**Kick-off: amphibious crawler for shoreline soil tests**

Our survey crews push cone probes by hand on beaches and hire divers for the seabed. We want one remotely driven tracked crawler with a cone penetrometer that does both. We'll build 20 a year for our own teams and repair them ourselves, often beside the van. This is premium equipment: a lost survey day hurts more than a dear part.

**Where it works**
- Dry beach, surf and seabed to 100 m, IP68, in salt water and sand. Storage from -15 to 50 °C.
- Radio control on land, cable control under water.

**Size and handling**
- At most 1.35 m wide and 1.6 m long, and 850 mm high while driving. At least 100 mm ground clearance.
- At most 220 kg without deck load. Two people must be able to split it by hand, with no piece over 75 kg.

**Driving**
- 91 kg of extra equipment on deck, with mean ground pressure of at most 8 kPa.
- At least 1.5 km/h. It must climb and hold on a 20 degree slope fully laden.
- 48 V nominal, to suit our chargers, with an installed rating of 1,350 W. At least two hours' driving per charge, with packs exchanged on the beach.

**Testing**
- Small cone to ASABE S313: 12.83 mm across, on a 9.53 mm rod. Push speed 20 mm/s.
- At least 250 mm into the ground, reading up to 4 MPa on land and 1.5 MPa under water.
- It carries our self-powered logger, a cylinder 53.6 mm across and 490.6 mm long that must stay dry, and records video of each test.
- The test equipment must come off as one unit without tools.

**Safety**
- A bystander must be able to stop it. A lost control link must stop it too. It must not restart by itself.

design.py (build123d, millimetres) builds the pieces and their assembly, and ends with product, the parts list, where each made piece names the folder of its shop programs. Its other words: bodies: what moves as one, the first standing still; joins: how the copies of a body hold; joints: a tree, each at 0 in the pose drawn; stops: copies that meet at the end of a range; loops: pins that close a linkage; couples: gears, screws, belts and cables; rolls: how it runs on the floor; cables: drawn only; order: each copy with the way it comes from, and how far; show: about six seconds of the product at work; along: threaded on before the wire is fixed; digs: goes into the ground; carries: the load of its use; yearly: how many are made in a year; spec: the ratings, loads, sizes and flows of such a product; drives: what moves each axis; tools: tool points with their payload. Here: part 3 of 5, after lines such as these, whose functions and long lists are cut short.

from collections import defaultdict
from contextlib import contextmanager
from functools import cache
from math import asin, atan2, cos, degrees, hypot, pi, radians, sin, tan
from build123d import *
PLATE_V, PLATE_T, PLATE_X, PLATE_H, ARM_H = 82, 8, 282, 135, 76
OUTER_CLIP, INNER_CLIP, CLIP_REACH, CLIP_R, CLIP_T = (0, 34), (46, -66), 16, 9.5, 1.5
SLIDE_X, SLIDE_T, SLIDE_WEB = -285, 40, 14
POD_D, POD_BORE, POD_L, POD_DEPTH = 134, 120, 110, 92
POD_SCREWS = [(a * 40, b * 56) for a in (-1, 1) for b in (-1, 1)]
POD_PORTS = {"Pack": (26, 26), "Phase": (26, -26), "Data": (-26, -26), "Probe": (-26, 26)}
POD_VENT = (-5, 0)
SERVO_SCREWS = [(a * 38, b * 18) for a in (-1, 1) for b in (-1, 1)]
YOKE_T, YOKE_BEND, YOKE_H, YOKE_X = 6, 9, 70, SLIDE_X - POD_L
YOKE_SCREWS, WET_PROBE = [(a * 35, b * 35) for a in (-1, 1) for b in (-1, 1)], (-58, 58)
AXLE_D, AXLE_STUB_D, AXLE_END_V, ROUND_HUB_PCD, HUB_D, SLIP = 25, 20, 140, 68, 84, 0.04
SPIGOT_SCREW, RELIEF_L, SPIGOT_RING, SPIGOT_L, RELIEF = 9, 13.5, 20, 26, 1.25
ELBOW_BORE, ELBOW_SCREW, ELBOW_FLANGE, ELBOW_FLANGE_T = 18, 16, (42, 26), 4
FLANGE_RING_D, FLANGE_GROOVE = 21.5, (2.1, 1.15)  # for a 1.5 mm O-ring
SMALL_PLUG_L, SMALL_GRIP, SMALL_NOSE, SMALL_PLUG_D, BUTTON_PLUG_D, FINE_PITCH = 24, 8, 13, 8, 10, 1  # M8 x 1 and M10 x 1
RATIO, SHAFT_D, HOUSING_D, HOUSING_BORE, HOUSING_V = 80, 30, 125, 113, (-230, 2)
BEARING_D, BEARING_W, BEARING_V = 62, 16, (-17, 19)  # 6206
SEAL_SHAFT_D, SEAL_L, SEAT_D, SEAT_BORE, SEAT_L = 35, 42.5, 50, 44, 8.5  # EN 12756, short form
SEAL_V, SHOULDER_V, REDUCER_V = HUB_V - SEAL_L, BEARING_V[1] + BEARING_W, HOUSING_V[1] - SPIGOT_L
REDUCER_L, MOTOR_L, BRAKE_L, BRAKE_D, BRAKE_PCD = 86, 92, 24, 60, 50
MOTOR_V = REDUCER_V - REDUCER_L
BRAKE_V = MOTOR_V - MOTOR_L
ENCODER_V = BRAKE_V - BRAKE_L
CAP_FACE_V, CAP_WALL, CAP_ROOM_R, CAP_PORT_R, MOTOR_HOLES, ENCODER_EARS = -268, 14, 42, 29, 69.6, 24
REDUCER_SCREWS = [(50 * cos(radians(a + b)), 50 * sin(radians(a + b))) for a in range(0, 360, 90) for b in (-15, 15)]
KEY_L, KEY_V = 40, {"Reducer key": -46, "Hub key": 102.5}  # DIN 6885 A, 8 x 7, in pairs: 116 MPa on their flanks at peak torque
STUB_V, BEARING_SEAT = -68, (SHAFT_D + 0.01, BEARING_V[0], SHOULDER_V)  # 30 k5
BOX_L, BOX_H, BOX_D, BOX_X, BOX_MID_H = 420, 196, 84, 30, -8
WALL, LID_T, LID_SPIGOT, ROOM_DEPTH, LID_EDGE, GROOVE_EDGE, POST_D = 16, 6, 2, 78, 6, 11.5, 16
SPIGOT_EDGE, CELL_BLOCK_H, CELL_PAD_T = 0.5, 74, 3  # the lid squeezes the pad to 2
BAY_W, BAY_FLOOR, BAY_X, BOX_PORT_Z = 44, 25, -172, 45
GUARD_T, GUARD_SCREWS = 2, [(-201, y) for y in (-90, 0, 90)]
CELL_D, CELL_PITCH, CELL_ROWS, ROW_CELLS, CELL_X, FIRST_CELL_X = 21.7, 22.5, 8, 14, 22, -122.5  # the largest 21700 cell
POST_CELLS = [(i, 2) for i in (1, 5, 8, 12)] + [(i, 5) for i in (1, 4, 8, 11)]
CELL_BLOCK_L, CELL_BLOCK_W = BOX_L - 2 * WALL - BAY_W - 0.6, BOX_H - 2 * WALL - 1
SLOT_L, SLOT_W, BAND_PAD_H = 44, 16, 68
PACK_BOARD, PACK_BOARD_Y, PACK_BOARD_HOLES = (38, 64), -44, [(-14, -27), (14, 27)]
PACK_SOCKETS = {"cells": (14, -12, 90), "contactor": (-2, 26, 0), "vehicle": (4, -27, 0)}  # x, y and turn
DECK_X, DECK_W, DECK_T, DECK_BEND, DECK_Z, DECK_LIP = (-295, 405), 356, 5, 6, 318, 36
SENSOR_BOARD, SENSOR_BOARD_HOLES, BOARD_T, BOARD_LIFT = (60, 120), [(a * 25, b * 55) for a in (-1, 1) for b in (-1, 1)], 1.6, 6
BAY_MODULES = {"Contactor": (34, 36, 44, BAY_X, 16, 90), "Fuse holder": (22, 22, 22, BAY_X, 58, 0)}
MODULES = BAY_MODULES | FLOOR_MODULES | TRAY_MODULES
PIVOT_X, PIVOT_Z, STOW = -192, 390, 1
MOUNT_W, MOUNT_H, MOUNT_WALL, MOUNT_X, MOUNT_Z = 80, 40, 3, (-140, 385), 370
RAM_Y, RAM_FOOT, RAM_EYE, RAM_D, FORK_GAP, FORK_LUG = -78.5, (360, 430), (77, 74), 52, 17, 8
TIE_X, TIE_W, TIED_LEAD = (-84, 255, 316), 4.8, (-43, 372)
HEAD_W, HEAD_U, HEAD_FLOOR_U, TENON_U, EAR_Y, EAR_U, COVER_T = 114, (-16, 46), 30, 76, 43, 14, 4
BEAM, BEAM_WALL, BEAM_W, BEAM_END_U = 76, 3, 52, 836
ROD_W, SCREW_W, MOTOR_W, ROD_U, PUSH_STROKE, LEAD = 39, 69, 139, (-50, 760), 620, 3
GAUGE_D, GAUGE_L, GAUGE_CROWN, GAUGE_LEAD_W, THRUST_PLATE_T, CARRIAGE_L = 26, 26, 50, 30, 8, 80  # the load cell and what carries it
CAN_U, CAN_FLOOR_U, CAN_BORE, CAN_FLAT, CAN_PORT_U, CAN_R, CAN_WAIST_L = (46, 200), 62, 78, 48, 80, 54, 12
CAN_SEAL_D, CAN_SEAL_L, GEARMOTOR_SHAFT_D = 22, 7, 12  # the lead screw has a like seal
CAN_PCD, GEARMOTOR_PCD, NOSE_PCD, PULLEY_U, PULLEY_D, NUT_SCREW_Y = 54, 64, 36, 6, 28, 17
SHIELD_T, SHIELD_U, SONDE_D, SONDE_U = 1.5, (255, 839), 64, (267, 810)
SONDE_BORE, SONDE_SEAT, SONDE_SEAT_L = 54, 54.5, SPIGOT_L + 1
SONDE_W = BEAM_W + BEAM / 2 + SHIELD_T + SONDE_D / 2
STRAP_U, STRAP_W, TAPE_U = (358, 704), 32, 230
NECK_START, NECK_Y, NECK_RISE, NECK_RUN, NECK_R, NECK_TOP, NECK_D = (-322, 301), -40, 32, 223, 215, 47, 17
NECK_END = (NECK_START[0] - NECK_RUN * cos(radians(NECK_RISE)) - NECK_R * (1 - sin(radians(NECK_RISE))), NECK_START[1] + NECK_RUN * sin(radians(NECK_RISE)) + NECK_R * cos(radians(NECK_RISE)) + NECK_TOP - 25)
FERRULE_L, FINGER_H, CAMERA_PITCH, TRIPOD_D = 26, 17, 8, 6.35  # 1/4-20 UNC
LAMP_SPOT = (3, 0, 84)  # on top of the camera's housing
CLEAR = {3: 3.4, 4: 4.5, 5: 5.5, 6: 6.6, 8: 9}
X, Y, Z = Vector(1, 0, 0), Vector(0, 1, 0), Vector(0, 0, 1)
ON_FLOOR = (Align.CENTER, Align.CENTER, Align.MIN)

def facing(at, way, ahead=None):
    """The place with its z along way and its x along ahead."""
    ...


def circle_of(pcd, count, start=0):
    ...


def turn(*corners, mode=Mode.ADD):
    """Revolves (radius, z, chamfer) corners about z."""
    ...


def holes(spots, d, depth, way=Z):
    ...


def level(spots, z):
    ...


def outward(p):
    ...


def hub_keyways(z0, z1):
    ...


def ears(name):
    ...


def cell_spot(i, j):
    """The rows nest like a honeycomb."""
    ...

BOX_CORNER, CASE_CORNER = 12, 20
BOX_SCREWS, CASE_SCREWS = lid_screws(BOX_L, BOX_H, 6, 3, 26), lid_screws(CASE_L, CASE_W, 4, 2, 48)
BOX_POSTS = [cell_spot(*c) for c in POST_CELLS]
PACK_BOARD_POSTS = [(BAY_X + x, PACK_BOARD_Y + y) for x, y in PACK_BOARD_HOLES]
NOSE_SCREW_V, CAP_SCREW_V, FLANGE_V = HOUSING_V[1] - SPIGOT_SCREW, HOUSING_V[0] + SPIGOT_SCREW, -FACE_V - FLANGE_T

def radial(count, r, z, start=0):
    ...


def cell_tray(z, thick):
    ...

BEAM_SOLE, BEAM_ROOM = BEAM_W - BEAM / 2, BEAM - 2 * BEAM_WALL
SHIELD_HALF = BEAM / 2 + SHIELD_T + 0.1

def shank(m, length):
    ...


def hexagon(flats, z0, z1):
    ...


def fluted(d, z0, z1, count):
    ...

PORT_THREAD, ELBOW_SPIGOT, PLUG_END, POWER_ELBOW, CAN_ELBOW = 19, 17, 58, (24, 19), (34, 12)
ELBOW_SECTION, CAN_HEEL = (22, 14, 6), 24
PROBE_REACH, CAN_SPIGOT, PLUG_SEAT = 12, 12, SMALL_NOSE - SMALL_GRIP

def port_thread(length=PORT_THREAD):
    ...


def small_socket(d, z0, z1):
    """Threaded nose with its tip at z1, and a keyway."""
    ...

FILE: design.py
@cache
def make_pressure_sensor():
    with BuildPart() as sensor:
        turn(*port_thread(), (7, 0), (7, 10, 1), (0, 10))
        hexagon(21, 0, 6)
        holes([(0, 0, 10)], 4, 5)
    return sensor.part


@cache
def make_wet_probe():
    with BuildPart() as probe:
        turn((0, -30), (6, -30, 1), (6, 0), (5, 0), (5, 14, 2), (0, 14))
        hexagon(17, 0, 5)
    return probe.part


def barrel(reach):
    """Threaded sensor with its hexagon and its socket."""
    with BuildPart() as sensor:
        turn((0, -reach), (4, -reach, 0.5), (4, 0), (0, 0))
        small_socket(SMALL_PLUG_D, 0, SMALL_NOSE)
        hexagon(13, 0, 4)
    return sensor.part


@cache
def make_home_switch():
    return barrel(BEAM_WALL)


@cache
def make_temperature_probe():
    return barrel(PROBE_REACH)


@cache
def make_compensator():
    """A spring behind its diaphragm keeps the oil a little over the sea's pressure."""
    with BuildPart() as body:
        turn(*port_thread(14), (22, 0, 1), (22, 30, 2), (0, 30))
        holes([(0, 0, -14)], 8, 18, -Z)
        holes(level(circle_of(28, 4, 45), 30), 4, 6)  # let the water to the diaphragm, which is left out
    return body.part


@cache
def make_load_cell():
    """The rod's bolt only touches its crowned button."""
    with BuildPart() as cell:
        turn((0, 0), (5, 0), (5, 2), (GAUGE_D / 2, 2, 1), (GAUGE_D / 2, GAUGE_L, 0.5), (0, GAUGE_L))
        with Locations((0, 0, GAUGE_CROWN)):
            Sphere(GAUGE_CROWN, mode=Mode.INTERSECT)
        holes([(0, 0, GAUGE_L)], 6, 10)
    return cell.part


@cache
def make_gauge_socket():
    """Ends the load cell's lead, and stands through the beam's wall from inside."""
    with BuildPart() as body:
        turn((0, -BEAM_WALL - 7), (5.5, -BEAM_WALL - 7, 1), (5.5, -BEAM_WALL), (0, -BEAM_WALL))
        small_socket(SMALL_PLUG_D, -BEAM_WALL, SMALL_NOSE)
    return body.part


@cache
def make_cable_gland():
    with BuildPart() as gland:
        turn((4.5, -17), (6, -17, 0.6), (6, 0), (10, 0), (10, 20), (4.5, 20))
        fluted(26, 20, 48, 6)
        holes([(0, 0, 48)], 9, 30)
    return gland.part


@cache
def make_grommet():
    with BuildPart() as grommet:
        turn((11, -DECK_T - 3, 1), (14.5, -DECK_T - 3), (15.7, -DECK_T), (15, -DECK_T), (15, 0), (17.5, 0), (17.5, 2, 1.5), (11, 2, 1))
    return grommet.part

@cache
def make_slot_grommet():
    with BuildPart() as grommet:
        for grow, reach in ((6, -2), (0.4, PLATE_T)):
            with BuildSketch():
                SlotOverall(SLOT_L + grow, SLOT_W + grow)
                SlotOverall(SLOT_L - 3, SLOT_W - 3, mode=Mode.SUBTRACT)
            extrude(amount=reach)
    return grommet.part


@cache
def make_cable_clip(reach, r):
    """Its origin is its screw; the leads run along x."""
    with BuildPart() as clip:
        with BuildSketch(Plane.YZ):
            with Locations((-6, 0)):
                Rectangle(reach + 6 + r / 5, CLIP_T, align=(Align.MIN, Align.MIN))
            with Locations((reach, r)):
                Circle(r - 0.1)
                Circle(r - 2, mode=Mode.SUBTRACT)
        extrude(amount=6, both=True)
        holes([(0, 0, CLIP_T)], CLEAR[4], CLIP_T)
    return clip.part


@cache
def make_antenna():
    with BuildPart() as antenna:
        turn((0, -12), (6, -12, 0.6), (6, 0), (34, 0), (34, 22, 8), (0, 22))
    return antenna.part


@cache
def make_module(name):
    length, width, high = MODULES[name][:3]
    with BuildPart() as module:
        Box(length + 18, min(width, 14), 3, align=ON_FLOOR)
        with BuildSketch():
            RectangleRounded(length, width, 3)
        extrude(amount=high - 4)
        with Locations([(0, s * (width / 2 - 4), high - 4) for s in (-1, 1)]):
            Box(length / 2, 6, 4, align=ON_FLOOR)  # sockets
        holes([(s * (length / 2 + 5), 0, 3) for s in (-1, 1)], CLEAR[3], 3)
    return module.part


@cache
def make_servo_drive():
    with BuildPart() as drive:
        with BuildSketch():
            RectangleRounded(86, 60, 6)
        extrude(amount=5)
        Box(64, 60, 24, align=ON_FLOOR)
        with Locations([(0, s * 24, 24) for s in (-1, 1)]):
            Box(50, 10, 8, align=ON_FLOOR)  # terminals
        holes(level(SERVO_SCREWS, 5), CLEAR[4], 5)
    return drive.part


@cache
def make_cell_block():
    with BuildPart() as block:
        for z in (0, CELL_BLOCK_H - 8):
            cell_tray(z, 8)
        with BuildSketch(Plane.XY.offset(8)):
            with Locations([cell_spot(i, j) for i in range(ROW_CELLS) for j in range(CELL_ROWS) if (i, j) not in POST_CELLS]):
                Circle(CELL_D / 2)
            with Locations((CELL_X - CELL_BLOCK_L / 2 + 7, 0)):
                Rectangle(12, CELL_BLOCK_W - 2 * BOX_CORNER)  # protection board
        extrude(amount=CELL_BLOCK_H - 16)
    return block.part


MOTOR_SCREWS = [(a * MOTOR_HOLES / 2, b * MOTOR_HOLES / 2) for a in (-1, 1) for b in (-1, 1)]
GEARS_V, CARRIER_V = MOTOR_V + 14, STUB_V - 4
BRAKE_SCREWS = circle_of(BRAKE_PCD, 4, 45)
MOTOR_SOCKET, BRAKE_SOCKET, ENCODER_SOCKET = (-36, 0, BRAKE_V - 7.5), (26, 0, ENCODER_V - 2), (21, 0, ENCODER_V - 10)


def motor_frame(z0, z1, relief=False):
    with BuildSketch(Plane.XY.offset(z0), mode=Mode.PRIVATE) as section:
        Rectangle(86, 86)
        Circle(55, mode=Mode.INTERSECT)
        if relief:
            with Locations([(1.1 * x, 1.1 * y) for x, y in MOTOR_SCREWS]):
                Circle(11, mode=Mode.SUBTRACT)
    extrude(section.sketch, z1 - z0)


@cache
def make_reducer_case():
    pilot = BEARING_D / 2 - 0.03
    with BuildPart() as case:
        turn((0, MOTOR_V), (42, MOTOR_V), (42, MOTOR_V + 14), (45, MOTOR_V + 14), (45, REDUCER_V - 8), (55, REDUCER_V - 8), (55, REDUCER_V), (pilot, REDUCER_V), (pilot, BEARING_V[0], 0.5), (0, BEARING_V[0]))
        motor_frame(MOTOR_V, MOTOR_V + 14)
        turn((0, MOTOR_V), (36.55, MOTOR_V), (36.55, MOTOR_V + 3.2), (9.6, MOTOR_V + 3.2), (9.6, MOTOR_V + 5.8), (12.05, MOTOR_V + 5.8), (12.05, GEARS_V), (39, GEARS_V), (39, REDUCER_V - 30),
             (24.05, REDUCER_V - 30), (24.05, REDUCER_V - 1), (26.5, REDUCER_V - 1), (26.5, BEARING_V[0]), (0, BEARING_V[0]), mode=Mode.SUBTRACT)
        holes(level(REDUCER_SCREWS, REDUCER_V), CLEAR[5], 8)
        holes(level(MOTOR_SCREWS, MOTOR_V), 5, 14, -Z)
    return case.part


@cache
def make_reducer_carrier():
    with BuildPart() as carrier:
        turn((0, CARRIER_V), (37, CARRIER_V), (37, REDUCER_V - 30.2), (24, REDUCER_V - 30.2), (24, REDUCER_V - 1), (SHAFT_D / 2, REDUCER_V - 1, 0.5), (SHAFT_D / 2, STUB_V - 1), (0, STUB_V - 1))
        with Locations(level(circle_of(51, 3), GEARS_V + 0.2)):
            Cylinder(13, CARRIER_V - GEARS_V, align=ON_FLOOR)  # planets
        hub_keyways(STUB_V - 1, REDUCER_V - 1)
    return carrier.part


@cache
def make_reducer_sun():
    with BuildPart() as sun:
        turn((7, MOTOR_V + 6, 0.5), (12, MOTOR_V + 6), (12, CARRIER_V - 0.2), (0, CARRIER_V - 0.2), (0, MOTOR_V + 31), (7, MOTOR_V + 31))
        with Locations((0, 0, MOTOR_V)):
            Box(9.3, 5, 30, align=(Align.MIN, Align.CENTER, Align.MIN), mode=Mode.SUBTRACT)
    return sun.part


@cache
def make_motor_stator():
    with BuildPart() as stator:
        motor_frame(MOTOR_V - 8, MOTOR_V)
        motor_frame(BRAKE_V, MOTOR_V - 8, relief=True)
        turn((0, MOTOR_V), (36.5, MOTOR_V), (36.5, MOTOR_V + 3, 0.5), (0, MOTOR_V + 3))  # 86 frame: 73 pilot, 69.6 hole square
        turn((0, BRAKE_V), (5.05, BRAKE_V), (5.05, BRAKE_V + 12), (24, BRAKE_V + 12), (24, MOTOR_V - 14), (7.05, MOTOR_V - 14), (7.05, MOTOR_V + 3), (0, MOTOR_V + 3), mode=Mode.SUBTRACT)
        holes(level(MOTOR_SCREWS, MOTOR_V), CLEAR[5], 8)
        holes(level(BRAKE_SCREWS, BRAKE_V), 3, 8, -Z)
        with Locations(MOTOR_SOCKET):
            Box(8, 14, 15)
    return stator.part


@cache
def make_motor_rotor():
    with BuildPart() as rotor:
        turn((0, ENCODER_V - 11), (4, ENCODER_V - 11), (4, BRAKE_V - 10), (5, BRAKE_V - 10, 0.5), (5, BRAKE_V + 12.2), (23.3, BRAKE_V + 12.2), (23.3, MOTOR_V - 14.2), (7, MOTOR_V - 14.2), (7, MOTOR_V + 30, 0.5), (0, MOTOR_V + 30))
        with Locations((0, 0, MOTOR_V + 8)):
            Box(9, 5, 20, align=(Align.MIN, Align.CENTER, Align.MIN))  # key
        shaft_flat(10, BRAKE_V - 10, BRAKE_V - 0.5)
    return rotor.part


@cache
def make_brake_magnet():
    """Springs clamp the disc until the coil is fed."""
    with BuildPart() as magnet:
        turn((6, BRAKE_V), (BRAKE_D / 2, BRAKE_V), (BRAKE_D / 2, ENCODER_V, 0.5), (4.5, ENCODER_V), (4.5, BRAKE_V - 10.2), (8, BRAKE_V - 10.2), (8, BRAKE_V - 6), (21.5, BRAKE_V - 6),
             (21.5, BRAKE_V - 2), (8, BRAKE_V - 2), (8, BRAKE_V - 0.8), (6, BRAKE_V - 0.8))
        holes(level(BRAKE_SCREWS, BRAKE_V), CLEAR[3], BRAKE_L)
        holes([(0, s * ENCODER_EARS, ENCODER_V) for s in (-1, 1)], 3, 8, -Z)
        with Locations(BRAKE_SOCKET):
            Box(5, 8, 4)
    return magnet.part


@cache
def make_brake_disc():
    with BuildPart() as disc_:
        turn((0, BRAKE_V - 1), (7.8, BRAKE_V - 1), (7.8, BRAKE_V - 2.1), (21, BRAKE_V - 2.1), (21, BRAKE_V - 5.9), (7.8, BRAKE_V - 5.9), (7.8, BRAKE_V - 10), (0, BRAKE_V - 10))
        with BuildSketch(Plane.XY.offset(BRAKE_V)):
            Circle(5)
            with Locations((5, 0)):
                Rectangle(2, 10, mode=Mode.SUBTRACT)  # D bore
        extrude(amount=-10, mode=Mode.SUBTRACT)
    return disc_.part


@cache
def make_encoder_case():
    with BuildPart() as case:
        turn((4.5, 0), (19, 0), (19, 14, 1), (0, 14), (0, 12), (14, 12), (14, 2), (4.5, 2))
        with BuildSketch():
            SlotCenterToCenter(2 * ENCODER_EARS, 9, rotation=90)
            Circle(15, mode=Mode.SUBTRACT)
        extrude(amount=3)
        holes([(0, s * ENCODER_EARS, 3) for s in (-1, 1)], CLEAR[3], 3)
        with Locations((ENCODER_SOCKET[0], 0, ENCODER_V - ENCODER_SOCKET[2])):
            Box(6, 8, 5)
    return case.part


@cache
def make_encoder_wheel():
    with BuildPart() as wheel:
        turn((4, 2.2), (7, 2.2), (7, 8), (13.8, 8), (13.8, 9), (7, 9), (7, 11), (4, 11))
    return wheel.part


@cache
def make_gearmotor_case():
    """Its pilot centres the shaft in the seal, and backs the seal against the oil."""
    bore, pilot, nose = GEARMOTOR_SHAFT_D / 2 + 0.05, (CAN_SEAL_D - SLIP) / 2, CAN_U[0] - 6 + CAN_SEAL_L
    with BuildPart() as case:
        turn((bore, nose), (pilot, nose, 0.5), (pilot, CAN_FLOOR_U), (37, CAN_FLOOR_U), (37, CAN_FLOOR_U + 5), (26, CAN_FLOOR_U + 5), (26, CAN_FLOOR_U + 96), (18, CAN_FLOOR_U + 96), (18, CAN_FLOOR_U + 112, 1),
             (0, CAN_FLOOR_U + 112), (0, CAN_FLOOR_U + 22), (16, CAN_FLOOR_U + 22), (16, CAN_FLOOR_U + 12), (bore, CAN_FLOOR_U + 12))
        holes(level(circle_of(GEARMOTOR_PCD, 4), CAN_FLOOR_U + 5), CLEAR[4], 5)
    return case.part


def shaft_flat(d, z0, z1, mode=Mode.SUBTRACT):
    with Locations((d / 2 - 1, 0, z0)):
        Box(1.5, d, z1 - z0, align=(Align.MIN, Align.CENTER, Align.MIN), mode=mode)


@cache
def make_gearmotor_shaft():
    """Its flat is on a thinner end, and a taper leads the seal's lip on."""
    r = GEARMOTOR_SHAFT_D / 2
    with BuildPart() as shaft:
        turn((0, PULLEY_U + 0.5), (5, PULLEY_U + 0.5, 0.5), (5, HEAD_FLOOR_U + 1), (r, HEAD_FLOOR_U + 4), (r, CAN_FLOOR_U + 12.1), (15.9, CAN_FLOOR_U + 12.1), (15.9, CAN_FLOOR_U + 21.9), (0, CAN_FLOOR_U + 21.9))
        shaft_flat(10, PULLEY_U, HEAD_FLOOR_U)
        holes([(0, 0, PULLEY_U + 0.5)], 4, 12, -Z)
    return shaft.part


def pulley(bore):
    """HTD 5M, 18 teeth, with a D bore."""
    r = PULLEY_D / 2
    with BuildPart() as part:
        turn((bore / 2, PULLEY_U), (r + 3, PULLEY_U), (r + 3, PULLEY_U + 1.5), (r, PULLEY_U + 1.5), (r, PULLEY_U + 17.5), (r + 3, PULLEY_U + 17.5), (r + 3, PULLEY_U + 19), (6.2, PULLEY_U + 19), (6.2, HEAD_FLOOR_U), (bore / 2, HEAD_FLOOR_U))
        with BuildSketch(Plane.XY.offset(PULLEY_U)):
            Circle(bore / 2 + 0.5)
            with Locations((bore / 2 - 1, 0)):
                Rectangle(2, bore, align=(Align.MIN, Align.CENTER), mode=Mode.INTERSECT)
        extrude(amount=HEAD_FLOOR_U - PULLEY_U)
        with Locations(level(circle_of(PULLEY_D - 1, 18), PULLEY_U + 1.5)):
            Cylinder(1.5, 16, align=ON_FLOOR, mode=Mode.SUBTRACT)
    return part.part


@cache
def make_motor_pulley():
    return pulley(10)


@cache
def make_screw_pulley():
    return pulley(8)


@cache
def make_timing_belt():
    with BuildPart() as belt:
        with BuildSketch(Plane.XY.offset(PULLEY_U + 2)):
            with Locations((0, (SCREW_W + MOTOR_W) / 2)):
                SlotCenterToCenter(MOTOR_W - SCREW_W, PULLEY_D + 4, rotation=90)
                SlotCenterToCenter(MOTOR_W - SCREW_W, PULLEY_D, rotation=90, mode=Mode.SUBTRACT)
        extrude(amount=15)
    return belt.part


@cache
def make_lead_screw():
    with BuildPart() as screw:
        turn((0, PULLEY_U - 11), (4, PULLEY_U - 11, 0.6), (4, HEAD_FLOOR_U + 14), (6, HEAD_FLOOR_U + 14, 0.5), (6, BEAM_END_U - 17, 1), (4, BEAM_END_U - 17), (4, BEAM_END_U - 2, 0.6), (0, BEAM_END_U - 2))
        shaft_flat(8, PULLEY_U - 11, HEAD_FLOOR_U)
    return screw.part


@cache
def make_lead_nut():
    with BuildPart() as nut:
        turn((0, -28), (11, -28, 0.5), (11, 0), (0, 0))
        with BuildSketch():
            RectangleRounded(2 * NUT_SCREW_Y + 12, 24, 6)
        extrude(amount=6)
        holes([(0, 0, 6)], 12, 34)
        holes([(s * NUT_SCREW_Y, 0, 6) for s in (-1, 1)], CLEAR[5], 6)
    return nut.part


LOGGER_U = SONDE_U[0] + SPIGOT_L + 0.2


@cache
def make_sonde_logger():
    with BuildPart() as logger:
        r, length = SONDE_BORE / 2 - 0.2, SONDE_U[1] - LOGGER_U - SPIGOT_L - 0.2
        turn((0, 0), (r, 0), (r, 10), (18, 10), (18, length - 10), (r, length - 10), (r, length), (0, length))
    return logger.part


def tilted(u, w, angle):
    """Where a point of the mast lies with the mast raised by angle."""
    a = radians(angle - STOW)
    return PIVOT_X + u * cos(a) - w * sin(a), PIVOT_Z + u * sin(a) + w * cos(a)


def ram_length(angle):
    x, z = tilted(*RAM_EYE, angle)
    return hypot(x - RAM_FOOT[0], z - RAM_FOOT[1])


RAM_L, RAM_TUBE, RAM_NOSE, RAM_COLLAR = ram_length(0), (24, 424), 450, (200, 212)
TILT_RANGE = 90 + STOW
RAM_STROKE = round(ram_length(TILT_RANGE) - RAM_L, 1)


def ram_eye(z, reach):
    with BuildSketch(Plane.XZ, mode=Mode.PRIVATE) as eye:
        with Locations((0, z + reach / 2)):
            SlotCenterToCenter(abs(reach), 22, rotation=90)
    extrude(eye.sketch, FORK_GAP / 2 - 0.25, both=True)
    holes([(0, FORK_GAP / 2, z)], 10.05, FORK_GAP, Y)


@cache
def make_actuator_foot():
    with BuildPart() as foot:
        turn((0, 13), (RAM_D / 2, 13, 2), (RAM_D / 2, RAM_TUBE[0]), (0, RAM_TUBE[0]))
        ram_eye(0, 10)
        with Locations(facing((RAM_D / 2 - 3, 0, 18.5), X)):
            Cylinder(5, 10, align=ON_FLOOR)  # lead outlet
    return foot.part


@cache
def make_actuator_tube():
    """The rod's collar stops in it at both ends of the stroke, just behind its limit switches."""
    near, far = RAM_COLLAR[0], RAM_COLLAR[1] + RAM_STROKE
    with BuildPart() as tube:
        turn((0, RAM_TUBE[0]), (RAM_D / 2, RAM_TUBE[0]), (RAM_D / 2, RAM_TUBE[1]), (10.05, RAM_TUBE[1]), (10.05, far), (14.05, far), (14.05, near), (0, near))
    return tube.part


@cache
def make_actuator_nose():
    with BuildPart() as nose:
        turn((10.05, RAM_TUBE[1]), (RAM_D / 2 + 2, RAM_TUBE[1], 1), (RAM_D / 2 + 2, RAM_NOSE, 3), (10.05, RAM_NOSE))
    return nose.part


@cache
def make_actuator_rod():
    with BuildPart() as rod:
        turn((0, RAM_COLLAR[0]), (14, RAM_COLLAR[0]), (14, RAM_COLLAR[1]), (10, RAM_COLLAR[1]), (10, RAM_L - 22), (8, RAM_L - 19), (8, RAM_L - 12), (0, RAM_L - 12))
        ram_eye(RAM_L, -4)
    return rod.part


@cache
def make_hose_clamp():
    with BuildPart() as clamp:
        turn((RAM_D / 2, 0), (RAM_D / 2 + 0.8, 0), (RAM_D / 2 + 0.8, 13), (RAM_D / 2, 13))
        with Locations(facing((RAM_D / 2 + 5.2, -14, 6.5), Y)):
            Cylinder(5, 28, align=ON_FLOOR)
    return clamp.part


def band_round(shape, thick, width):
    with BuildPart() as band:
        with BuildSketch():
            add(offset(shape, thick, mode=Mode.PRIVATE))
            add(shape, mode=Mode.SUBTRACT)
        extrude(amount=width / 2, both=True)
    return band.part


@cache
def make_strap():
    r, top = SONDE_D / 2, BEAM_W + BEAM / 2 + SHIELD_T
    reach = hypot(SHIELD_HALF, r)
    touch = -atan2(r, SHIELD_HALF) + atan2((reach**2 - r**2) ** 0.5, r)
    side = [(BEAM / 2, BEAM_SOLE), (SHIELD_HALF, top - 26), (SHIELD_HALF, top), (r * cos(touch), SONDE_W + r * sin(touch))]
    with BuildSketch() as girth:
        Polygon(*side, *[(-x, y) for x, y in side[::-1]], align=None)
        with Locations((0, SONDE_W)):
            Circle(r)
    loop = band_round(girth.sketch, 1.5, STRAP_W)
    with BuildPart() as strap:
        add(loop)
        with Locations((SHIELD_HALF + 1.75, top - 10, 0)):
            Box(1.5, 105, STRAP_W, align=(Align.CENTER, Align.MAX, Align.CENTER))  # loose tail
    return strap.part


@cache
def make_beam_strap():
    with BuildSketch() as girth:
        with Locations((0, BEAM_W)):
            RectangleRounded(BEAM, BEAM, BEAM_WALL)
    return band_round(girth.sketch, 1.5, 44)


@cache
def make_sonde_tape():
    with BuildSketch() as girth:
        Circle(SONDE_D / 2)
    return band_round(girth.sketch, 0.3, 6)


@cache
def make_connector_tape():
    with BuildSketch() as girth:
        RectangleRounded(*ELBOW_SECTION)
    return band_round(girth.sketch, 0.5, 14)


@cache
def make_cable_tie():
    """Round the mount rail and the actuator's position lead."""
    (y, z), flat = TIED_LEAD, MOUNT_H / 2 - MOUNT_WALL
    with BuildSketch() as girth:
        RectangleRounded(MOUNT_W, MOUNT_H, MOUNT_WALL)
        Polygon((-MOUNT_W / 2, flat), (y - 3, z - MOUNT_Z + 2), (y - 3, z - MOUNT_Z - 2), (-MOUNT_W / 2, -flat), align=None)
    return band_round(girth.sketch, 1.2, TIE_W)


@cache
def make_gooseneck():
    """Its origin is its root; it rises in x and y."""
    way = Vector(-cos(radians(NECK_RISE)), sin(radians(NECK_RISE)))
    end = Vector(NECK_END[0] - NECK_START[0], NECK_END[1] - NECK_START[1])
    with BuildPart() as neck:
        with BuildLine():
            Line((0, 0), way * NECK_RUN)
            bend = TangentArc(way * NECK_RUN, end - Y * (NECK_TOP - 25), tangent=way)
            Line(bend @ 1, end)
        with BuildSketch(Plane((0, 0, 0), z_dir=way)):
            Circle(NECK_D / 2)
        sweep()
        with Locations(facing((0, 0, 0), -way)):
            Cylinder(4, 12, align=ON_FLOOR)
        with Locations(facing(end, -Y)):
            Cylinder(NECK_D / 2 + 1.5, 28, align=ON_FLOOR)
    return neck.part


@cache
def make_neck_ferrule():
    with BuildPart() as ferrule:
        turn((0, 0), (8.5, 0), (8.5, 10), (5.5, 15), (5.5, 19), (8, 21), (8, FERRULE_L), (TRIPOD_D / 2, FERRULE_L), (TRIPOD_D / 2, FERRULE_L + 5), (0, FERRULE_L + 5))
    return ferrule.part


def fingers(ys, z0, z1):
    for y in ys:
        with BuildSketch(Plane.XZ.offset(-y), mode=Mode.PRIVATE) as finger:
            with Locations((0, z1)):
                Circle(7.5)
            with Locations((0, (z0 + z1) / 2)):
                Rectangle(15, abs(z1 - z0))
        extrude(finger.sketch, 1.5, both=True)


@cache
def make_camera_mount():
    with BuildPart() as mount:
        turn((0, 0), (16, 0), (16, 3), (9, 5), (9, 7), (0, 7))
        fingers((-6, 0, 6), 6, FINGER_H)
        with Locations(facing((0, -7.5, FINGER_H), -Y)):
            Cylinder(5.5, 6, align=ON_FLOOR)  # captive nut
        holes([(0, 7.5, FINGER_H)], 5.2, 15, Y)
        holes([(0, -7.5, FINGER_H)], 5, 6, Y)
        holes([(0, 0, 0)], TRIPOD_D, 6, -Z)
    return mount.part


@cache
def make_camera_screw():
    with BuildPart() as screw:
        turn(*shank(5, 20), (2.5, 0), (5, 0), (5, 26), (0, 26))
        fluted(18, 26, 44, 4)
    return screw.part


@cache
def make_camera():
    """Action camera in its diving housing, looking aft at the mast; its origin is the thumbscrew."""
    with BuildPart() as camera:
        with BuildSketch(Plane.YZ.offset(-17)):
            with Locations((0, 51)):
                RectangleRounded(84, 66, 7)
        extrude(amount=40)
        chamfer(camera.faces().filter_by(Axis.X).edges(), 2)
        with BuildSketch(Plane.YZ.offset(23)):
            with Locations((15, 57)):
                Circle(19)
        extrude(amount=8)
        holes([(31, 15, 57)], 30, 2, X)  # port
        with BuildSketch(Plane.YZ.offset(-17)):
            with Locations((0, 51)):
                RectangleRounded(54, 36, 3)  # window of the screen
        extrude(amount=1.5, mode=Mode.SUBTRACT)
        with Locations((3, 42, 51)):
            Box(16, 6, 30)  # latch
        holes([LAMP_SPOT], TRIPOD_D, 6)
        fingers((-3, 3), 19, 0)
        holes([(0, 6, 0)], 5.2, 12, Y)
    return camera.part


@cache
def make_lamp():
    """Shines along x, as the camera looks; its origin is its foot."""
    with BuildPart() as lamp:
        turn(*shank(TRIPOD_D, 5), (TRIPOD_D / 2, 0), (9, 0), (9, 12), (0, 12))
        with Locations(facing((-20, 0, 22), X)):
            Cylinder(16, 80, align=ON_FLOOR)
        holes([(60, 0, 22)], 26, 2, X)  # window
    return lamp.part


# Assembly. Each statement lays copies in their places and notes how they get there, in the order of work.

places, bodies, fasteners = defaultdict(list), defaultdict(list, frame=[]), {}
joins, joints, couples, loops, stops, drives, cables, order = [], [], [], [], [], [], [], [[]]
SCREWS = {"Cap": "ISO4762", "Button": "ISO7380", "Sunk": "ISO10642"}
PLUS, MINUS, SIGNAL, PHASES = "red plastic", "black rubber", "blue plastic", ("red plastic", "yellow plastic", "black rubber")
WORLD = Location()


def xyz(vector):
    return [round(c, 4) + 0 for c in Vector(vector)]


def point(frame, *p):
    return (frame * Pos(*p)).position


def heading(frame, way):
    return point(frame, *way) - frame.position


def lay(piece, where, body="frame"):
    names = []
    for place in where if isinstance(where, list) else [where]:
        places[piece].append(place)
        names.append(f"{piece}-{len(places[piece])}")
    bodies[body] += names
    return names


def put(names, come=None, travel=40, **words):
    order[-1].append({"put": list(names), **({"from": xyz(come), "travel": travel} if come else {}), **words})
    return names


def fit(piece, where, come=None, travel=40, body="frame", **words):
    return put(lay(piece, where, body), come, travel, **words)


def screw_in(piece, frame, spots, way, travel, body="frame"):
    """Threaded parts at the spots of a frame; way is where their heads point."""
    names = []
    for some in [[p] for p in spots] if callable(way) else [spots]:
        axis = Vector(way(some[0]) if callable(way) else way).normalized()
        names += fit(piece, [frame * facing(p, axis) for p in some], heading(frame, axis), travel, body)
    return names


def screws(size, frame, spots, way=Z, body="frame"):
    """All are set with medium-strength thread lock, which also keeps the sea out of the threads."""
    kind, thread = size.split()
    fasteners[f"{kind} screw {thread}"] = {"bought": f"{SCREWS[kind]} {thread} A4", "finish": "stainless steel", "material": "stainless steel 316"}
    return screw_in(f"{kind} screw {thread}", frame, spots, way, int(thread.partition("x")[2]) + 2, body)


@contextmanager
def aside(name, come=None, travel=60, **words):
    """What is built as a group on the bench, and then put in as one."""
    order.append([])
    yield
    steps = order.pop()
    order[-1].append({"group": name, "steps": steps})
    put(["@" + name], come, travel, **words)


def join(some, others, how):
    joins.extend([a, b, how] for a in some for b in others)


def joint(name, kind, on, at, axis, **words):
    joints.append({"name": name, "type": kind, "on": on, "moves": name, "at": xyz(at), "axis": xyz(axis), **words})


def cable(d, frame, *route, body="frame", finish="black rubber"):
    """Each stop is a point and a heading in the frame, or those after a frame and a body of their own."""
    stops_ = [(frame, body, *stop) if len(stop) == 2 else stop for stop in route]
    cables.append({"d": d, "finish": finish, "through": [[on, xyz(point(at, *p)), xyz(heading(at, way).normalized())] for at, on, p, way in stops_]})


def cores(d, frame, side, *route, finishes=(PLUS, MINUS), body="frame"):
    """Single cores that lie side by side along a route; side is the way across them at its start."""
    ways, sides = [Vector(way).normalized() for _, way in route], [Vector(side)]
    for a, b in zip(ways, ways[1:]):
        sides.append(sides[-1] - (a + b) * sides[-1].dot(b) / (1 + a.dot(b)))
    for k, finish in enumerate(finishes):
        cable(d, frame, *[(Vector(p) + across * d * (k - (len(finishes) - 1) / 2), way) for (p, way), across in zip(route, sides)], finish=finish, body=body)


def modules(table, frame, z, size="Cap M3x8"):
    for name, (*_, x, y, angle) in table.items():
        fit(name, frame * Pos(x, y, z) * Rot(0, 0, angle), heading(frame, Z), 90)
        screws(size, frame, level(ears(name), z + 3))


def socket_on(name, z, side, along=0):
    """The middle of one of a module's two sockets."""
    _, width, high, x, y, angle = MODULES[name]
    return tuple(point(Pos(x, y, z) * Rot(0, 0, angle), along, side * (width / 2 - 4), high))


def jumper(d, frame, a, b, rise, finish="red plastic", body="frame"):
    """A lead that arches from one upright socket to another."""
    a, b = Vector(a), Vector(b)
    cable(d, frame, (a, Z), (((a.X + b.X) / 2, (a.Y + b.Y) / 2, rise), (b.X - a.X, b.Y - a.Y, 0)), (b, -Z), finish=finish, body=body)


def service_loop(r, z0, z1, start, sweep):
    """Stops of a lead that is coiled about z, so that its housing opens far enough to plug it."""
    count = round(sweep / 60)
    turns = [radians(start + sweep * k / count) for k in range(count + 1)]
    return [((r * cos(a), r * sin(a), z0 + (z1 - z0) * k / count), (-sin(a), cos(a), (z1 - z0) / (r * radians(sweep)))) for k, a in enumerate(turns)]


def flanged(piece, at, body="frame"):
    with aside(f"flange {len(places['Flange O ring']) + 1}", heading(at, Z), 22):
        names = fit(piece, at, body=body)
        fit("Flange O ring", at * Pos(0, 0, FLANGE_GROOVE[1] / 2), -heading(at, Z), 22, body)
    screws("Button M4x10", at, [(0, s * ELBOW_SCREW, ELBOW_FLANGE_T) for s in (-1, 1)], Z, body)
    return names


def clipped(spots, way, rise, piece="Cable clip"):
    """Clips on an upright wall; rise is 1 where the loop lies over its screw."""
    fit(piece, [facing(p, way, X * -way.Y * rise) for p in spots], way, 20)
    screws("Button M4x6", WORLD, [Vector(p) + way * CLIP_T for p in spots], way)


def keyed(piece, axle, shaft, body):
    """Both keys are tapped into their seats."""
    for way in (X, -X):
        join(fit(piece, axle * facing(way * (SHAFT_D / 2 - 4) + Z * KEY_V[piece], way, Z), way, 10, body), shaft, "press")


def drive_unit(side, axle):
    out, wheel, rotor = heading(axle, Z), f"{side} track", f"{side} motor"
    with aside(f"{side} drive", -out, 230):
        cap = fit("Nose cap", axle)
        for v in BEARING_V[::-1]:
            outer = lay("Output bearing outer", axle * Pos(0, 0, v))
            put(outer + lay("Output bearing inner", axle * Pos(0, 0, v), wheel), -out, 70)
            join(outer, cap, "press")
            if v == BEARING_V[1]:
                fit("Bearing spacer", axle * Pos(0, 0, BEARING_V[0] + BEARING_W), -out, 50, wheel)
        shaft = fit("Output shaft", axle, out, 125, wheel)
        join([n for n in bodies[wheel] if n.startswith("Output bearing")], shaft, "press")
        join(fit("Shaft circlip", axle * Pos(0, 0, BEARING_V[0] - 1.5), -out, 60, wheel), shaft, "snap")
        seal = lay("Seal cup", axle * Pos(0, 0, SEAL_V)) + lay("Seal seat", axle * Pos(0, 0, SEAL_V))
        face = lay("Seal face", axle * Pos(0, 0, SEAL_V + SEAT_L), wheel)
        put(seal + face, out, 90)
        join(seal[:1], cap, "press")
        join(face, shaft, "press")
        keyed("Reducer key", axle, shaft, wheel)
        case, carrier, sun = lay("Reducer case", axle), lay("Reducer carrier", axle, wheel), lay("Reducer sun", axle, rotor)
        put(case + carrier + sun, -out, 60)
        screws("Cap M5x20", axle, level(REDUCER_SCREWS, REDUCER_V - 8), -Z)
        motor = put(lay("Motor stator", axle) + lay("Motor rotor", axle, rotor), -out, 40)
        screws("Cap M5x20", axle, level(MOTOR_SCREWS, MOTOR_V - 8), -Z)
        put(lay("Brake magnet", axle) + lay("Brake disc", axle, rotor), -out, 40)
        screws("Cap M3x30", axle, level(BRAKE_SCREWS, ENCODER_V), -Z)
        tail = axle * facing((0, 0, ENCODER_V), -Z)
        encoder = put(lay("Encoder case", tail) + lay("Encoder wheel", tail, rotor), -out, 20)
        screws("Cap M3x8", tail, [(0, s * ENCODER_EARS, 3) for s in (-1, 1)])
        join(encoder[1:], motor[1:], "press")  # held by the set screw in its hub
        fit("Housing O ring", axle * Pos(0, 0, HOUSING_V[1] - SPIGOT_RING), -out, 230)
        fit("Drive housing", axle, -out, 250)
        screws("Sunk M5x16", axle, radial(8, HOUSING_D / 2 - 0.3, NOSE_SCREW_V), outward)
    tail_v = CAP_FACE_V + ELBOW_SPIGOT
    for k, finish in enumerate(PHASES, -1):
        step = 4.3 * k
        cable(4, axle, ((-CAP_PORT_R - 4, step, tail_v), Z), *service_loop(36.5, tail_v + 19 + step, MOTOR_SOCKET[2] + step, 215, 280), (Vector(MOTOR_SOCKET) + (0, 7, step), -Y), finish=finish)
    for socket_, r in ((BRAKE_SOCKET, 28), (ENCODER_SOCKET, 24)):
        cable(2, axle, ((-r + 1, 0, tail_v), Z), *service_loop(r, tail_v + 8, tail_v + 9, 215, 455), (Vector(socket_) - Y * 4, Y), finish=SIGNAL)
    cable(2, axle, ((-CAP_PORT_R, -4, tail_v), Z), *service_loop(32, tail_v + 12, MOTOR_SOCKET[2], 215, 280), (Vector(MOTOR_SOCKET) + (3, 7, 0), -Y), finish=SIGNAL)  # the winding's temperature sensor
    joint(wheel, "hinge", "frame", axle.position, -Y)
    joint(rotor, "hinge", "frame", axle.position, -Y)
    couples.append({"follows": rotor, "drive": wheel, "ratio": RATIO, "between": sun + carrier, "unit": True})
    # 1.75 N m x 80 x 0.93. The brake holds 2 N m x 80; laden on a 30 degree slope a track needs 100.
    # The servo drive's set limit keeps a jammed track to the peak torque, and its overload trip keeps a stalled motor from burning.
    # Out of the water the housing sheds less heat: the drive reads a sensor in the winding, and takes back the current of a hot motor.
    drives.append({"joint": wheel, "by": motor, "rated": 130, "peak": 250, "speed": 3000 * 6 / RATIO, "brake": True})
    return shaft


def pod_unit(side, pod, come):
    slide = f"{side} tension"
    with aside(f"{side} pod", come, 190):
        fit("Slide block", pod, body=slide)
        for service, port in POD_PORTS.items():
            screw_in(f"{service} connector", pod, [(*port, -SLIDE_WEB)], -Z, 25, slide)
        screw_in("Vent plug", pod, [(*POD_VENT, -SLIDE_WEB)], -Z, 15, slide)
        fit("Pod O ring", pod * Pos(0, 0, -0.75), -X, 10, slide)
        with aside(f"{side} bottle", -X, 20):
            fit("Pod", pod, body=slide)
            fit("Servo drive", pod * facing((0, 0, POD_DEPTH), -Z), X, 100, slide)
            screws("Cap M4x12", pod, level(SERVO_SCREWS, POD_DEPTH - 5), -Z, slide)
        screws("Cap M6x25", pod, level(POD_SCREWS, -SLIDE_WEB), -Z, slide)
        fit("Yoke", pod * Pos(0, 0, POD_L), -X, 20, slide)
        screws("Cap M6x16", pod, level(YOKE_SCREWS, POD_L + YOKE_T), Z, slide)
        probe = [(WET_PROBE[0], WET_PROBE[1] * heading(pod, Y).Z)]
        screw_in("Wet probe", pod, level(probe, POD_L + YOKE_T), Z, 35, slide)
        screw_in("Small panel nut", pod, level(probe, POD_L), -Z, 28, slide)
        for service, port in POD_PORTS.items():
            screw_in(f"{service} plug", pod, [(*port, -SLIDE_WEB)], -Z, 20, slide)
    for service, d, finishes in (("Pack", 4, (PLUS, MINUS)), ("Phase", 4, (*PHASES, SIGNAL)), ("Data", 3, [SIGNAL]), ("Probe", 3, [SIGNAL])):
        x, y = POD_PORTS[service]
        loop = service_loop(46, 24, 40, degrees(atan2(y, x)) + 50, 240)
        for k, finish in enumerate(finishes):
            shift = d * (k - (len(finishes) - 1) / 2)
            outside = lambda p: Vector(p) + outward(p).normalized() * shift
            cable(d, pod, (outside((x, y, PORT_THREAD - SLIDE_WEB)), Z), *[(outside(p), way) for p, way in loop], ((x / abs(x) * (16 + shift), 24 * y / abs(y), POD_DEPTH - 32), Z), body=slide, finish=finish)

def battery(side, box, out):
    up = round(heading(box, Y).Z)
    with aside(f"{side} battery", out, 110):
        floor = BOX_D - ROOM_DEPTH
        fit("Battery tub", box)
        fit("Cell block", box * Pos(0, 0, floor), -out, 80)
        fit("Cell pad", box * Pos(0, 0, floor + CELL_BLOCK_H), -out, 10)
        fit("Pressure post", [box * Pos(x, y, floor) for x, y in BOX_POSTS], -out, 80)
        modules(BAY_MODULES, box, BAY_FLOOR)
        screw_in("Board spacer", box, level(PACK_BOARD_POSTS, BAY_FLOOR), Z, 60)
        fit("Pack board", box * Pos(BAY_X, PACK_BOARD_Y, BAY_FLOOR + BOARD_LIFT), -out, 60)
        screws("Cap M3x6", box, level(PACK_BOARD_POSTS, BAY_FLOOR + BOARD_LIFT + BOARD_T))
        for piece, s in (("Power connector", up), ("Test flange", -up)):
            flanged(piece, box * facing((BAY_X, s * BOX_H / 2, BOX_PORT_Z), Y * s))
        screw_in("Relief valve", box, [(BOX_L / 2, 0, BOX_PORT_Z)], X, 15)
        fit("Battery O ring", box * Pos(0, 0, BOX_D - 0.75), -out, 10)
        fit("Battery lid", box * Pos(0, 0, BOX_D), -out, 10)
        screws("Sunk M4x16", box, level(BOX_SCREWS, BOX_D + LID_T))
        fit("Battery guard", box * Pos(-BOX_L / 2 - GUARD_T - 0.6, 0, -GUARD_T), out, 90)
        screws("Button M5x10", box, level(GUARD_SCREWS, -GUARD_T), -Z)
    cells, tail = CELL_X - CELL_BLOCK_L / 2, up * (BOX_H / 2 - ELBOW_SPIGOT)
    pcb = {name: (BAY_X + x, PACK_BOARD_Y + y, BAY_FLOOR + BOARD_LIFT + BOARD_T) for name, (x, y, _) in PACK_SOCKETS.items()}
    cable(4, box, ((cells, 66, 74), -X), (socket_on("Fuse holder", BAY_FLOOR, 1), -Z), finish="red plastic")
    cable(4, box, (socket_on("Fuse holder", BAY_FLOOR, -1, -3), Z), ((BAY_X - 3, 33, 60), -Y), finish="red plastic")
    over = [((BAY_X + 9, 62, 68), Y)] if up > 0 else [((BAY_X + 12, 30, 75), -Y), ((BAY_X + 8, -30, 73), -Y)]
    cable(2.5, box, (socket_on("Fuse holder", BAY_FLOOR, -1, 3), Z), *over, ((BAY_X + 2, tail, BOX_PORT_Z + 5), Y * up), finish="red plastic")
    cable(4, box, ((BAY_X - 9, 16 + up * 17, 60), Y * up), ((BAY_X - 12, up * 48, 60), Y * up), ((BAY_X - 3, tail, BOX_PORT_Z + 3), Y * up), finish="red plastic")
    cable(4, box, ((cells, up * 50, 10 + BOX_PORT_Z + 19), -X), ((BAY_X + 8, up * 66, 58), (-0.3, up * 0.6, -1)), ((BAY_X + 4, tail, BOX_PORT_Z), Y * up))
    cable(2.5, box, (pcb["contactor"], Z), ((BAY_X - 2, -1, 52), Y), finish="blue plastic")
    cable(2.5, box, (pcb["cells"], Z), ((BAY_X + 12, PACK_BOARD_Y - 8, 60), Z), ((cells, PACK_BOARD_Y + 4, 74), X), finish="blue plastic")
    way_up = [((BAY_X - 18, -50, 72), Y), ((BAY_X - 20, 16, 74), Y), ((BAY_X - 12, 58, 70), (0.3, 1, -0.6))] if up > 0 else []
    cable(2.5, box, (pcb["vehicle"], Z), *way_up, ((BAY_X, tail, BOX_PORT_Z - 3 * (up < 0)), Y * up), finish="blue plastic")
